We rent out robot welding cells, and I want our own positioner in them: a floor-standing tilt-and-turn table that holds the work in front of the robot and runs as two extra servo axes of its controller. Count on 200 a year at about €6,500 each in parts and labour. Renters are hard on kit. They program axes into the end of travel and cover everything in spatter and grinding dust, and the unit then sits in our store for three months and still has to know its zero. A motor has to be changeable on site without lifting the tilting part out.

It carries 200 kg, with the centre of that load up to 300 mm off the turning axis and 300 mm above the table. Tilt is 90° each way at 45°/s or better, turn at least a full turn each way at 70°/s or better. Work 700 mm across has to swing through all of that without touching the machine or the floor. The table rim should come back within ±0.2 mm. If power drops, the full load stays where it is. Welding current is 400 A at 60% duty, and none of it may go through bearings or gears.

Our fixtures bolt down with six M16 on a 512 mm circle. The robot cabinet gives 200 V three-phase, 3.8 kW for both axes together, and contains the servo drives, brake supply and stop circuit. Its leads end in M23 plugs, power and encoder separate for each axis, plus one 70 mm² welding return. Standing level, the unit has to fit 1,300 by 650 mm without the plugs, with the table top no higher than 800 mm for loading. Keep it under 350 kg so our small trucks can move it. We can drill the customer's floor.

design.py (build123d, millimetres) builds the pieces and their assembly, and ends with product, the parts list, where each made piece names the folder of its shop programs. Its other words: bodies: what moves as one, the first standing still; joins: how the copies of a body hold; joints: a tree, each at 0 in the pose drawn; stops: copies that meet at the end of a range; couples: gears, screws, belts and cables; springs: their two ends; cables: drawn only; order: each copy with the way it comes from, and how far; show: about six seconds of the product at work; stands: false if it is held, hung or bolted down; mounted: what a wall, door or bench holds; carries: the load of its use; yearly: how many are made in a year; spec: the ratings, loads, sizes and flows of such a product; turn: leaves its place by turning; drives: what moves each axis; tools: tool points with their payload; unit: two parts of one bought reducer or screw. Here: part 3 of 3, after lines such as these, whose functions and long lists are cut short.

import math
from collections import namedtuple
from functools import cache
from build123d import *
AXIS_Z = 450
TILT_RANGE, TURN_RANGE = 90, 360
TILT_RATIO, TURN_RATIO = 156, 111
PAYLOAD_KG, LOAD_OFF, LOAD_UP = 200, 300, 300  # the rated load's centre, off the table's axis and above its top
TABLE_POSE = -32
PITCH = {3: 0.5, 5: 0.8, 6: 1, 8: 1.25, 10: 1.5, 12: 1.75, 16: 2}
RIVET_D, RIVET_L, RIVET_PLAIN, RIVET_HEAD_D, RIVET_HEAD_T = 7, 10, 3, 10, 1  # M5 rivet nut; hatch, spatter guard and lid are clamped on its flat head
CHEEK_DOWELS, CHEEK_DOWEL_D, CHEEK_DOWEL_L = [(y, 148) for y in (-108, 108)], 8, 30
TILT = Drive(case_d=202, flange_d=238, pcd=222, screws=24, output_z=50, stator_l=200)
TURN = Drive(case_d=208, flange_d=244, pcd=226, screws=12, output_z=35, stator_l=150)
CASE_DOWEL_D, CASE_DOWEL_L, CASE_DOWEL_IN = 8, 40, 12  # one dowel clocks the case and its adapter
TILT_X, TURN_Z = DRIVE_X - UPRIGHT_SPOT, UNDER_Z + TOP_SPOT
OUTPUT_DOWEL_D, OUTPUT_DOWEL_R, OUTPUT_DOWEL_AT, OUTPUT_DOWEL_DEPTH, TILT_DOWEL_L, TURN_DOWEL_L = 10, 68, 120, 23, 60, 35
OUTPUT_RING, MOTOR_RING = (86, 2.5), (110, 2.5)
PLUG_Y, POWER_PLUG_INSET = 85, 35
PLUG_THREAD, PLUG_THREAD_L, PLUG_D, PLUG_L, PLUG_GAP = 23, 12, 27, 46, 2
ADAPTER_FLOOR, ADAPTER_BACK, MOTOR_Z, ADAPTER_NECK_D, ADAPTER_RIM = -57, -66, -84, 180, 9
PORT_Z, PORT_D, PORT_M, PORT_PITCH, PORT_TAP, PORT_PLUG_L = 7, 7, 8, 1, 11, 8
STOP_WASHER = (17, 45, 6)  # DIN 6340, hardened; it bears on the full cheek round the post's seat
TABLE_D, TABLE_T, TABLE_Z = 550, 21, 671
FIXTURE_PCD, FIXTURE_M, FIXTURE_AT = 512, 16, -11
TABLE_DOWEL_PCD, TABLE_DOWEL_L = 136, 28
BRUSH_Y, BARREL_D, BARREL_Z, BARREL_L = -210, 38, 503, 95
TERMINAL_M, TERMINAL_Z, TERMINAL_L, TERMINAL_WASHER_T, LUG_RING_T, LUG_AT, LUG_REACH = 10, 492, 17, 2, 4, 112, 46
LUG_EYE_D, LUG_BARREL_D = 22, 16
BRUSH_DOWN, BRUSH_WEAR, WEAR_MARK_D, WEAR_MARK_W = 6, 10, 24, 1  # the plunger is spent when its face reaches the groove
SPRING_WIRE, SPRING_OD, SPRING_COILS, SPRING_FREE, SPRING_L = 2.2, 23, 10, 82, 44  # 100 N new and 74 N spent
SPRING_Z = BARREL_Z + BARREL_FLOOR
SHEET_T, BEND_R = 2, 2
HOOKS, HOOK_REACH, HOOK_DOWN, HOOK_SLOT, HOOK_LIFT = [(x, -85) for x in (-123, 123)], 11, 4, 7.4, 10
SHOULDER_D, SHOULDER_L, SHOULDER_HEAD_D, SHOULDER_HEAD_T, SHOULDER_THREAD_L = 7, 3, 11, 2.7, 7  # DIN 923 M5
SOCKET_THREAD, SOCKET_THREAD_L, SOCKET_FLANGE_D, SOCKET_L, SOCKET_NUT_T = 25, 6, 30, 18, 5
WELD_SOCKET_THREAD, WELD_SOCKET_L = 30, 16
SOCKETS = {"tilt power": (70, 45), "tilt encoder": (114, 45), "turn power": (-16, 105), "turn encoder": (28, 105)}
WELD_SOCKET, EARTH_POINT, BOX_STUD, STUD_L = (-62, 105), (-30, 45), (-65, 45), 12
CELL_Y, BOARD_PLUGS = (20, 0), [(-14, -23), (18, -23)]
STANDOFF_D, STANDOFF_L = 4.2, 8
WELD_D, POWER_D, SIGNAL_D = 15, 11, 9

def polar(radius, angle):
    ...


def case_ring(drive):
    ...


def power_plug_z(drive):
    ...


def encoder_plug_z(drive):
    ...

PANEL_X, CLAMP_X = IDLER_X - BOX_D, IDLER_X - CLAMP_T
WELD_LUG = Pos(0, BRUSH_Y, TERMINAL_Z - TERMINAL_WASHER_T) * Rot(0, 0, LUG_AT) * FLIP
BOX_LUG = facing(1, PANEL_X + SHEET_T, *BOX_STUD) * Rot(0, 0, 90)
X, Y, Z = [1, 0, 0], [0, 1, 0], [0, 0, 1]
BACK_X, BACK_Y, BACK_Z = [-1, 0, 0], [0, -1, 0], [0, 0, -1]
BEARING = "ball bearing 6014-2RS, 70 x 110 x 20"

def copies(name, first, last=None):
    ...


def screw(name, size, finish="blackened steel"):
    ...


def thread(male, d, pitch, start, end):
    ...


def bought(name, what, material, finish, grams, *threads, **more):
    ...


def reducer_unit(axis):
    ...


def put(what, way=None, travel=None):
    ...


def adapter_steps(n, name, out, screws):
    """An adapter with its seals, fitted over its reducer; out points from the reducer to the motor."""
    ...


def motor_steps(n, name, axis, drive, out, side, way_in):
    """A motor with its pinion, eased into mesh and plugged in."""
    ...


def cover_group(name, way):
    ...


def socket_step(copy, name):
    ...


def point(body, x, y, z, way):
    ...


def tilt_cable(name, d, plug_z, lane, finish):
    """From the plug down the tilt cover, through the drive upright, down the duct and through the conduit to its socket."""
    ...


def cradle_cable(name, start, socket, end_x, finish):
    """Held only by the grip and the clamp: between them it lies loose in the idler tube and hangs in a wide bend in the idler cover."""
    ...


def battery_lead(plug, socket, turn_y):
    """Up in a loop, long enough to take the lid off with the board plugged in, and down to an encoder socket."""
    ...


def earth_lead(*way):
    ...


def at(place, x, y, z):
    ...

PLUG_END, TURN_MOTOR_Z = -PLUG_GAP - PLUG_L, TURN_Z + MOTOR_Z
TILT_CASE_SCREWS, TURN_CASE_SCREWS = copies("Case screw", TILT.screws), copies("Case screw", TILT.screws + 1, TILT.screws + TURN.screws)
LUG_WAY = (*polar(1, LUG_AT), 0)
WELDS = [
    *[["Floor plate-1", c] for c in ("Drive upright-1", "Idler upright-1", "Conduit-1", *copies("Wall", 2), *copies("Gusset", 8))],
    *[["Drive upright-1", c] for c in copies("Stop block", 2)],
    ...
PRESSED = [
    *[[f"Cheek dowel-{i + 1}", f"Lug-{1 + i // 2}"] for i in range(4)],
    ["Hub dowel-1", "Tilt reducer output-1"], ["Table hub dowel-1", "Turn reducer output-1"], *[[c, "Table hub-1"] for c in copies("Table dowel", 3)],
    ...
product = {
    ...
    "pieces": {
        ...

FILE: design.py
        **bought("Table hub dowel", f"hardened dowel pin ISO 8734 {OUTPUT_DOWEL_D} m6 x {TURN_DOWEL_L}", "steel", "steel", 21),
        **bought("Table dowel", f"hardened dowel pin ISO 8734 {OUTPUT_DOWEL_D} m6 x {TABLE_DOWEL_L}", "steel", "steel", 17),
        **bought("Cheek dowel", f"hardened dowel pin ISO 8734 {CHEEK_DOWEL_D} m6 x {CHEEK_DOWEL_L}", "steel", "blackened steel", 12),
        **bought("Stop washer", "hardened washer DIN 6340 {} x {} x {}".format(*STOP_WASHER), "steel", "blackened steel", 64),
        **bought("Bearing inner ring", BEARING, "steel", "steel", 240),
        **bought("Bearing outer ring", BEARING, "steel", "steel", 380),
        **bought("Circlip", "circlip DIN 471 70 x 2.5", "spring steel", "blackened steel", 22, flexible=True),
        **bought("Lip seal", "shaft seal DIN 3760 A 40 x 55 x 8 NBR", "rubber NBR", "black rubber", 14),
        **bought("Grease nipple", "grease nipple DIN 71412 A M8 x 1.25 taper", "steel", "zinc steel", 5, thread(True, 8, PITCH[8], (0, 0, 0), (0, 0, -6))),
        **bought("Grease plug", "taper plug DIN 906 M8 x 1", "steel", "zinc steel", 2, thread(True, PORT_M, PORT_PITCH, (0, 0, 0), (0, 0, -PORT_PLUG_L))),
        **bought("Hook screw", "shoulder screw DIN 923 M5 x 3", "steel", "zinc steel", 4, thread(True, 5, PITCH[5], (0, 0, 0), (0, 0, -SHOULDER_THREAD_L))),
        **bought("Spatter cap", "silicone blanking cap 23 for counterbored M10 cap screws", "silicone", "dark grey rubber", 2),
        **bought("Cable bush", "oval cable bush 46 x 34 x 16", "rubber CR", "black rubber", 8),
        **bought("Tube bush", "slit conduit end bush 38 x 34 x 10", "PA6", "black plastic", 4),
        **bought("Cable grip", "split cable grommet 38 with a 44 head, three holes", "rubber CR", "black rubber", 40),
        **bought("Rivet nut", "blind rivet nut M5, flat head", "steel", "zinc steel", 2, thread(False, 5, PITCH[5], (0, 0, -RIVET_PLAIN), (0, 0, -RIVET_L))),
        **bought("Draw bolt washer", "bonded sealing washer M6, 6.7 x 11 x 1", "steel", "zinc steel", 0.5),
        **bought("Power plug", "M23 power plug, 8 poles, 630 V 30 A, keyed", "zinc", "nickel", 110, thread(False, PLUG_THREAD, 1, (0, 0, 0), (0, 0, PLUG_THREAD_L - PLUG_GAP))),
        **bought("Encoder plug", "M23 signal plug, 12 poles, keyed", "zinc", "nickel", 90, thread(False, PLUG_THREAD, 1, (0, 0, 0), (0, 0, PLUG_THREAD_L - PLUG_GAP))),
        **bought("Power socket", "M23 power panel socket, rear-mounted, 8 poles, 630 V 30 A, keyed", "zinc", "nickel", 60, thread(True, SOCKET_THREAD, 1.5, (0, 0, -SHEET_T), (0, 0, SOCKET_THREAD_L))),
        **bought("Encoder socket", "M23 signal panel socket, rear-mounted, 12 poles, keyed", "zinc", "nickel", 50, thread(True, SOCKET_THREAD, 1.5, (0, 0, -SHEET_T), (0, 0, SOCKET_THREAD_L))),
        **bought("Socket nut", "lock nut M25 x 1.5", "brass", "nickel", 10, thread(False, SOCKET_THREAD, 1.5, (0, 0, 0), (0, 0, SOCKET_NUT_T))),
        **bought("Weld socket", "insulated welding socket EN 60974-12, 50-70 mm2, 400 A", "PA6-GF30", "black plastic", 90, thread(True, WELD_SOCKET_THREAD, 1.5, (0, 0, 0), (0, 0, -WELD_SOCKET_L))),
        **bought("Weld socket nut", "insulating lock nut M30 x 1.5", "PA6-GF30", "black plastic", 5, thread(False, WELD_SOCKET_THREAD, 1.5, (0, 0, 0), (0, 0, 7))),
        **bought("Weld lug", "crimp cable lug 70 mm2 M10", "copper", "copper", 40),
        **bought("Earth lug", "crimp cable lug 10 mm2 M8", "copper", "tin", 4),
        **bought("Box earth lug", "crimp cable lug 2.5 mm2 M5", "copper", "tin", 1),
        # The lock washers' teeth are left off
        **bought("Box earth lock washer", "toothed lock washer DIN 6798 A 5.3", "spring steel", "zinc steel", 0.3),
        **bought("Earth lock washer", "toothed lock washer DIN 6798 A 8.4", "spring steel", "zinc steel", 1),
        **{f"{name} O-ring": {"bought": f"ORING {bore:g}x{cord}"} for name, (bore, cord) in (("Tilt case", case_ring(TILT)), ("Case", case_ring(TURN)), ("Output", OUTPUT_RING), ("Motor", MOTOR_RING))},
        # Every screw of the drives, the cradle, the stop and the table is of class 10.9 and goes in with thread locker
        **screw("Stop screw", "ISO4762 M16x45"), **screw("Cheek screw", "ISO4762 M12x45"),
        **screw("Case screw", "ISO4762 M10x80"), **screw("Hub screw", "ISO4762 M10x60"), **screw("Table screw", "ISO4762 M10x45"),
        **screw("Motor screw", "ISO4762 M8x25"), **screw("Idler screw", "ISO4762 M6x30"), **screw("Housing screw", "ISO4762 M8x30"),
        **screw("Holder screw", "ISO4762 M8x25"), **screw("Duct screw", "ISO4762 M5x12"), **screw("Earth screw", "ISO4762 M8x12", "zinc steel"),
        **screw("Draw bolt", "ISO4762 M6x65"), **screw("Brush plate screw", "ISO4762 M6x16"),
        **screw("Cover screw", "ISO4762 M5x12"), **screw("Box screw", "ISO4762 M5x12"), **screw("Clamp screw", "ISO4762 M5x40"),
        **screw("Guide screw", "ISO7380 M6x12", "zinc steel"), **screw("Ear screw", "ISO7380 M6x12"),
        **screw("Hatch screw", "ISO7380 M5x12"), **screw("Guard screw", "ISO7380 M5x12"), **screw("Lid screw", "ISO7380 M5x12"), **screw("Board screw", "ISO7380 M3x6", "zinc steel"),
        **screw("Brush plate washer", "ISO7089 M6", "zinc steel"), **screw("Holder washer", "ISO7089 M8", "zinc steel"), **screw("Holder nut", "ISO4032 M8", "zinc steel"),
        **screw("Table washer", "ISO7089 M10", "zinc steel"), **screw("Terminal washer", "ISO7089 M10", "brass"), **screw("Terminal nut", "ISO4032 M10", "brass"),
        **screw("Case dowel", f"ISO2338 {CASE_DOWEL_D}x{CASE_DOWEL_L}", "steel"),
        **screw("Standoff", f"STANDOFF M3x{STANDOFF_L}", "zinc steel"), **screw("Earth stud", f"STUD M5x{STUD_L}", "zinc steel"), **screw("Box earth nut", "ISO4032 M5", "zinc steel"),
    },
    "bodies": {
        "base": ["Floor plate-1"],
        "cradle": [
            "Top plate-1", *copies("Lug", 2), *copies("Cradle rib", 4), "Drive cheek-1", "Idler cheek-1", *copies("Cheek screw", 6), *copies("Cheek dowel", 4),
            "Stop post-1", "Stop buffer-1", "Stop washer-1", "Stop screw-1",
            "Tilt reducer output-1", "Output O-ring-1", "Tilt hub-1", "Grease plug-1", "Hub dowel-1", *copies("Hub screw", 12),
            "Idler shaft-1", *copies("Idler screw", 8), "Bearing inner ring-1", "Circlip-1", "Cable tube-1", "Tube bush-1", "Cable grip-1",
            "Turn reducer case-1", *copies("Turn reducer bearing", 2), "Turn reducer seal-1", "Case O-ring-1", "Motor adapter-1", *TURN_CASE_SCREWS,
            "Motor stator-1", "Motor brake-1", "Motor encoder-1", *copies("Motor bearing", 2), *copies("Motor screw", 5, 8),
            *[f"{name}-2" for name in ("Case dowel", "Motor O-ring", "Lip seal", "Grease nipple", "Power plug", "Encoder plug")],
            "Rotation cover shell-1", "Rotation cover floor-1", "Rotation cover hatch-1", *copies("Rotation cover ear", 4), *copies("Ear screw", 4), *copies("Rivet nut", 6), *copies("Hatch screw", 6),
            "Spatter guard-1", *copies("Rivet nut", 11, 14), *copies("Guard screw", 4),
            "Brush plate-1", *copies("Brush plate washer", 2), *copies("Brush plate screw", 2), "Holder foot-1", "Holder web-1", "Holder barrel-1",
            *copies("Holder washer", 4), *copies("Holder screw", 2), *copies("Holder nut", 2), "Guide screw-1", "Brush spring-1",
        ],
        "table": [
            "Faceplate-1", "Turn reducer output-1", "Output O-ring-2", "Table hub-1", "Table hub dowel-1", "Grease plug-2", "Insulating disc-1", *copies("Table dowel", 3), *copies("Dowel bush", 3),
            *copies("Insulating sleeve", 12), *copies("Table washer", 12), *copies("Table screw", 12), *copies("Spatter cap", 12),
        ],
        "tilt rotor": ["Tilt motor rotor-1", "Key-1", "Tilt reducer pinion-1", "Draw bolt washer-1", "Draw bolt-1"],
        "turn rotor": ["Motor rotor-1", "Key-2", "Turn reducer pinion-1", "Draw bolt washer-2", "Draw bolt-2"],
        "brush": ["Brush plunger-1", "Terminal washer-1", "Weld lug-1", "Terminal nut-1"],
    },
    "joins": [
        *[[a, b, "weld"] for a, b in WELDS],  # MAG fillets on plate; TIG seams on the covers, ground flush
        *[[a, b, "press"] for a, b in PRESSED],
        *[[c, "Rotation cover shell-1", "crimp"] for c in (*copies("Rivet nut", 6), *copies("Rivet nut", 11, 14))],
        *[[c, "Connector box-1", "crimp"] for c in copies("Rivet nut", 7, 10)],
        ["Circlip-1", "Idler shaft-1", "snap"],
        ["Cable tube-1", "Idler shaft-1", "glue"],  # retaining compound
        *[[c, "Faceplate-1", "glue"] for c in copies("Dowel bush", 3)],  # epoxy
    ],
    "joints": [
        {"name": "tilt", "type": "hinge", "on": "base", "moves": "cradle", "at": [0, 0, AXIS_Z], "axis": X, "range": [-TILT_RANGE, TILT_RANGE]},
        {"name": "turn", "type": "hinge", "on": "cradle", "moves": "table", "at": [0, 0, TABLE_Z], "axis": Z, "range": [-TURN_RANGE, TURN_RANGE]},
        {"name": "tilt rotor", "type": "hinge", "on": "base", "moves": "tilt rotor", "at": [TILT_X - MOTOR_Z, 0, AXIS_Z], "axis": X},
        {"name": "turn rotor", "type": "hinge", "on": "cradle", "moves": "turn rotor", "at": [0, 0, TURN_MOTOR_Z], "axis": Z},
        # The brush runs in conductive grease; as it wears, its keyway lets it rise 10 more
        {"name": "brush", "type": "slide", "on": "cradle", "moves": "brush", "at": [0, BRUSH_Y, SPRING_Z], "axis": Z, "range": [-BRUSH_DOWN, 0]},
    ],

    "stops": [
        {"joint": "brush", "at": 0, "between": ["Brush plunger-1", "Faceplate-1"]},
        {"joint": "brush", "at": -BRUSH_DOWN, "between": ["Brush plunger-1", "Guide screw-1"]},
    ],
    "couples": [
        {"follows": "tilt rotor", "drive": "tilt", "ratio": TILT_RATIO, "between": ["Tilt reducer pinion-1", "Tilt reducer output-1"], "unit": True},
        {"follows": "turn rotor", "drive": "turn", "ratio": TURN_RATIO, "between": ["Turn reducer pinion-1", "Turn reducer output-1"], "unit": True},
    ],
    "springs": [{"copy": "Brush spring-1", "from": ["cradle", [0, BRUSH_Y, SPRING_Z]], "to": ["brush", [0, BRUSH_Y, SPRING_Z + SPRING_L]]}],
    # Tilt: 15 Nm (30 peak) at 1500 rpm through 156:1 at 80% is 1870 and 3740 Nm, and the reducer bears 1600 and 4000
    # The rated load asks most at 64 degrees, with the cradle's own 160: 1360 Nm, which is 85% of the reducer's rating and 73% of the motor's
    # Turn: 9.55 Nm (28.6 peak) through 111:1 at 80%, for the load's 590 Nm
    "drives": [
        {"joint": "tilt", "by": ["Tilt motor stator-1", "Tilt motor rotor-1"], "rated": 1600, "peak": 3740, "speed": 55, "brake": True},
        {"joint": "turn", "by": ["Motor stator-1", "Motor rotor-1"], "rated": 840, "peak": 2500, "speed": 80, "brake": True},
    ],
    "tools": [{"on": "Faceplate-1", "at": [0, -LOAD_OFF, TABLE_Z + TABLE_T + LOAD_UP], "payload_kg": PAYLOAD_KG}],
    # Supply; the drives, the 24 V unit and the two-channel stop circuit are in the robot's cabinet, where a stop cuts torque and drops both brakes
    #   200 V three-phase from each axis's drive, 13 A rated for tilt and 9 A for turn, 27 A peak: power socket, 4 x 2.5 mm2 with earth, to that motor's stator
    #   24 V 0.9 A from each drive's brake output: a 1 mm2 pair in the same cable, to that motor's brake
    #   5 V 0.2 A and the data pair from each drive's encoder input: encoder socket, screened cable, to that motor's encoder and thermal protector
    #   3.6 V 0.1 mA from the battery board's two primary cells, through diodes, a fuse and resistors: a pair to each encoder socket, and on in the encoder's cable
    #   Welding return, 400 A at 60%: faceplate, brush plunger, lug, 70 mm2 cable, insulated welding socket
    #   Protective earth: both power sockets and the box's stud to the earth screw in the idler upright; the cradle through its motor's cable
    # Each drive has its own breaker. The three cables of the cradle are robot cables for 360 degrees of twist a metre; over the 450 from grip to clamp they take 200
    "cables": [
        tilt_cable("tilt power", POWER_D, power_plug_z(TILT), -6, "orange rubber"),
        tilt_cable("tilt encoder", SIGNAL_D, encoder_plug_z(TILT), 6, "green rubber"),
        cradle_cable("turn power", [
            point("cradle", PLUG_END, PLUG_Y, TURN_MOTOR_Z + power_plug_z(TURN), BACK_X), point("cradle", -86, 45, 430, (0, -3, 1)),
        ], SOCKETS["turn power"], PANEL_X + SOCKET_L, "orange rubber"),
        cradle_cable("turn encoder", [
            point("cradle", PLUG_END, PLUG_Y, TURN_MOTOR_Z + encoder_plug_z(TURN), BACK_X), point("cradle", -100, 76, 385, (0, -1, 6)), point("cradle", -94, 46, 450, (0, -3, 1)),
        ], SOCKETS["turn encoder"], PANEL_X + SOCKET_L, "green rubber"),
        cradle_cable("weld", [
            ["brush", at(WELD_LUG, LUG_REACH, 0, LUG_BARREL_D / 2), list(LUG_WAY)], point("cradle", -38, -124, 479, (-0.5, 0.85, -0.15)), point("cradle", -77, -55, 460, (0, 1, -0.2)),
        ], WELD_SOCKET, PANEL_X + WELD_SOCKET_L + 4, "black rubber"),
        battery_lead(BOARD_PLUGS[0], SOCKETS["turn encoder"], 61),
        battery_lead(BOARD_PLUGS[1], SOCKETS["tilt encoder"], 122),
        earth_lead((PANEL_X + 56, 10, 82, (-0.3, 0.9, -0.2)), (PANEL_X + SOCKET_L, SOCKETS["tilt power"][0] - 7, SOCKETS["tilt power"][1] + 3, BACK_X)),
        earth_lead((PANEL_X + SOCKET_L, SOCKETS["turn power"][0] - 7, SOCKETS["turn power"][1] - 3, BACK_X)),
        earth_lead((PANEL_X + 40, -52, 84, (-1, -0.4, 0)), (*at(BOX_LUG, 20, 0, 2), BACK_Z)),
    ],
    "order": [
        put("Floor plate-1"),
        put(["Drive upright-1", "Idler upright-1"], Z, 50),
        put("Conduit-1", Y, 120), put(copies("Stop block", 2), BACK_X, 50),
        put("Deck-1", BACK_Y, 400),
        put("Wall-1", BACK_Y, 120), put("Wall-2", Y, 120),
        put(copies("Gusset", 8), Z, 460),
        put("Cable bush-1", BACK_X, 40), put("Cable bush-2", Z, 40), put("Cable bush-3", BACK_X, 40), put("Case dowel-1", X, 50),
        # The cradle is built on the bench with its top plate upturned, so that the reducer and its adapter go in downward and lie there until they are screwed
        {"group": "cradle", "steps": [
            put("Top plate-1"), put(copies("Lug", 2), BACK_Z, 30), put(copies("Cradle rib", 4), BACK_Z, 70), put("Case dowel-2", BACK_Z, 50),
            {"group": "turn reducer", "steps": [put(reducer_unit("Turn")), put("Table hub dowel-1", Z, 40), put("Case O-ring-1", BACK_Z, 20)]},
            put("@turn reducer", BACK_Z, 100), *adapter_steps(2, "Motor adapter", BACK_Z, TURN_CASE_SCREWS),
            put("Drive cheek-1", X, 30), put(copies("Cheek dowel", 2), X, 50), put(copies("Cheek screw", 3), X, 60),
            put("Idler cheek-1", BACK_X, 30), put(copies("Cheek dowel", 3, 4), BACK_X, 50), put(copies("Cheek screw", 4, 6), BACK_X, 60),
            put("Stop post-1", X, 30), put("Stop washer-1", BACK_X, 30), put("Stop screw-1", BACK_X, 60), put("Stop buffer-1", X, 50)]},
        {"put": ["@cradle"], "path": [[0, 32, 0], [0, 0, 340]]},
        {"group": "tilt reducer", "steps": [
            put(reducer_unit("Tilt")), put("Hub dowel-1", BACK_X, 40), put("Tilt case O-ring-1", X, 20), put("Output O-ring-1", BACK_X, 50),
            put("Tilt hub-1", BACK_X, 50), put("Grease plug-1", Z, 40)]},
        put("@tilt reducer", X, 120),
        put(copies("Hub screw", 12), BACK_X, 80),
        *adapter_steps(1, "Tilt adapter", X, TILT_CASE_SCREWS),
        *motor_steps(1, "Tilt motor", "Tilt", TILT, X, Z, [[135, 0, 0]]),
        {"put": ["Cable duct-1"], "path": [[0, 0, 3], [-200, 0, 0], [0, 0, 20], [0, -400, 0]]},  # over the tilt leads, once they are drawn through the conduit
        {"put": copies("Duct screw", 4), "path": [[-200, 0, 0], [0, -400, 0]]},
        put("Idler shaft-1", BACK_X, 80), put(copies("Idler screw", 8), X, 50),
        put("Bearing housing-1", BACK_X, 50), put(["Bearing inner ring-1", "Bearing outer ring-1"], BACK_X, 50), put("Circlip-1", BACK_X, 30),
        put("Bearing cap-1", BACK_X, 30), put(copies("Housing screw", 6), BACK_X, 50),
        put("Cable tube-1", BACK_X, 240), put("Tube bush-1", BACK_X, 60),
        *motor_steps(2, "Motor", "Turn", TURN, BACK_Z, X, [[0, 0, -135], [0, -420, 0]]),
        {"group": "rotation cover", "steps": [
            put("Rotation cover shell-1"), put("Rotation cover floor-1", BACK_Z, 20), put(copies("Rotation cover ear", 2), X, 60),
            put(copies("Rotation cover ear", 3, 4), BACK_X, 60), put(copies("Rivet nut", 6), Y, 20), put(copies("Rivet nut", 11, 14), BACK_Y, 20)]},
        {"put": ["@rotation cover"], "path": [[0, 0, -110], [0, -420, 0]]},
        {"put": copies("Ear screw", 2), "path": [[0, 0, -60], [-40, 0, 0], [0, -420, 0]]},
        {"put": copies("Ear screw", 3, 4), "path": [[0, 0, -60], [40, 0, 0], [0, -420, 0]]},
        {"put": ["Cable grip-1"], "path": [[55, 0, 0], [0, -92, 0], [85, 0, 0], [0, -300, 0]]},
        {"put": ["Spatter guard-1"], "path": [[0, -10, 0], [100, 0, 0], [0, -300, 0]]}, put(copies("Guard screw", 4), BACK_Y, 40),  # sideways over the welding cable
        {"group": "brush", "steps": [
            put("Holder foot-1"), put("Holder web-1", BACK_Y, 30), put("Holder barrel-1", BACK_Y, 30),
            put("Brush plate-1", Y, 30), put(copies("Holder washer", 2), BACK_Y, 100), put(copies("Holder screw", 2), BACK_Y, 130),
            put(copies("Holder washer", 3, 4), Y, 30), put(copies("Holder nut", 2), Y, 30),
            put("Brush spring-1", Z, 100), put("Brush plunger-1", Z, 140), put("Guide screw-1", BACK_Y, 30),
            put("Terminal washer-1", BACK_Z, 30), put("Weld lug-1", BACK_Z, 30), put("Terminal nut-1", BACK_Z, 30)]},
        put("@brush", BACK_Y, 60), put(copies("Brush plate washer", 2), BACK_Y, 40), put(copies("Brush plate screw", 2), BACK_Y, 40),
        put("Output O-ring-2", Z, 20), put("Table hub-1", Z, 20), put("Grease plug-2", [*polar(1, TABLE_POSE), 0], 30), put(copies("Table dowel", 3), Z, 40),
        put("Insulating disc-1", Z, 30), put(copies("Dowel bush", 3), Z, 30), put("Faceplate-1", Z, 30),
        put(copies("Insulating sleeve", 12), Z, 30), put(copies("Table washer", 12), Z, 30), put(copies("Table screw", 12), Z, 70), put(copies("Spatter cap", 12), Z, 20),
        put("Rotation cover hatch-1", Y, 100), put(copies("Hatch screw", 6), Y, 30),
        put("Cable clamp-1", BACK_X, 30), put("Cable clamp-2", BACK_X, 30), put(copies("Clamp screw", 2), BACK_X, 60),
        put("Earth lug-1", BACK_X, 30), put("Earth lock washer-1", BACK_X, 30), put("Earth screw-1", BACK_X, 30),
        {"group": "connector box", "steps": [
            put("Connector box-1"), put("Earth stud-1", BACK_X, 20), put(copies("Rivet nut", 7, 10), BACK_X, 20),
            put("Weld socket-1", BACK_X, 30), put("Weld socket nut-1", X, 90),
            put("Box earth lug-1", X, 90), put("Box earth lock washer-1", X, 90), put("Box earth nut-1", X, 90)]},
        put("@connector box", BACK_X, 60), put(copies("Box screw", 4), BACK_X, 100),
        socket_step("Power socket-1", "tilt power"), socket_step("Encoder socket-1", "tilt encoder"),
        socket_step("Power socket-2", "turn power"), socket_step("Encoder socket-2", "turn encoder"), put(copies("Socket nut", 4), BACK_X, 30),
        {"group": "battery lid", "steps": [put("Battery lid-1"), put(copies("Standoff", 4), BACK_X, 20), put("Battery board-1", X, 20), put(copies("Board screw", 4), X, 40)]},
        put("@battery lid", BACK_X, 40), put(copies("Lid screw", 4), BACK_X, 30),
        cover_group("Idler cover", BACK_X), put("@Idler cover", BACK_X, 100), put(copies("Cover screw", 6, 10), BACK_X, 100),
        put(copies("Hook screw", 2), X, 400), cover_group("Tilt cover", X),
        {"put": ["@Tilt cover"], "path": [[0, 0, HOOK_LIFT], [380, 0, 0]]}, put(copies("Cover screw", 5), X, 410),
    ],
    "show": [
        {"move": {"tilt": 45}, "seconds": 1},
        {"move": {"turn": 200}, "seconds": 2.5, "steady": True},
        {"move": {"tilt": 90, "turn": 270}, "seconds": 1},
        {"move": {"tilt": -45, "turn": 90}, "seconds": 2.5},
        {"move": {"tilt": 0, "turn": 0}, "seconds": 1.2},
    ],
    "carries": [{"on": ["Faceplate-1"], "newtons": 2000}],
    # It is anchored by four M12 and works inside the robot's fenced cell, which guards its pinch points
    "stands": False,
    "mounted": ["Floor plate-1"],
    "spec": {
        "size": [1160, 560, 692], "grams": 300000, "volts": 200, "watts": 3800,
        "mates": [["Faceplate-1", f"PCD {FIXTURE_PCD}"], ["Faceplate-1", f"M{FIXTURE_M}"]],
        "loads": [{"joint": "tilt", "newton_metres": 1360}, {"joint": "turn", "newton_metres": 590}],
    },
}
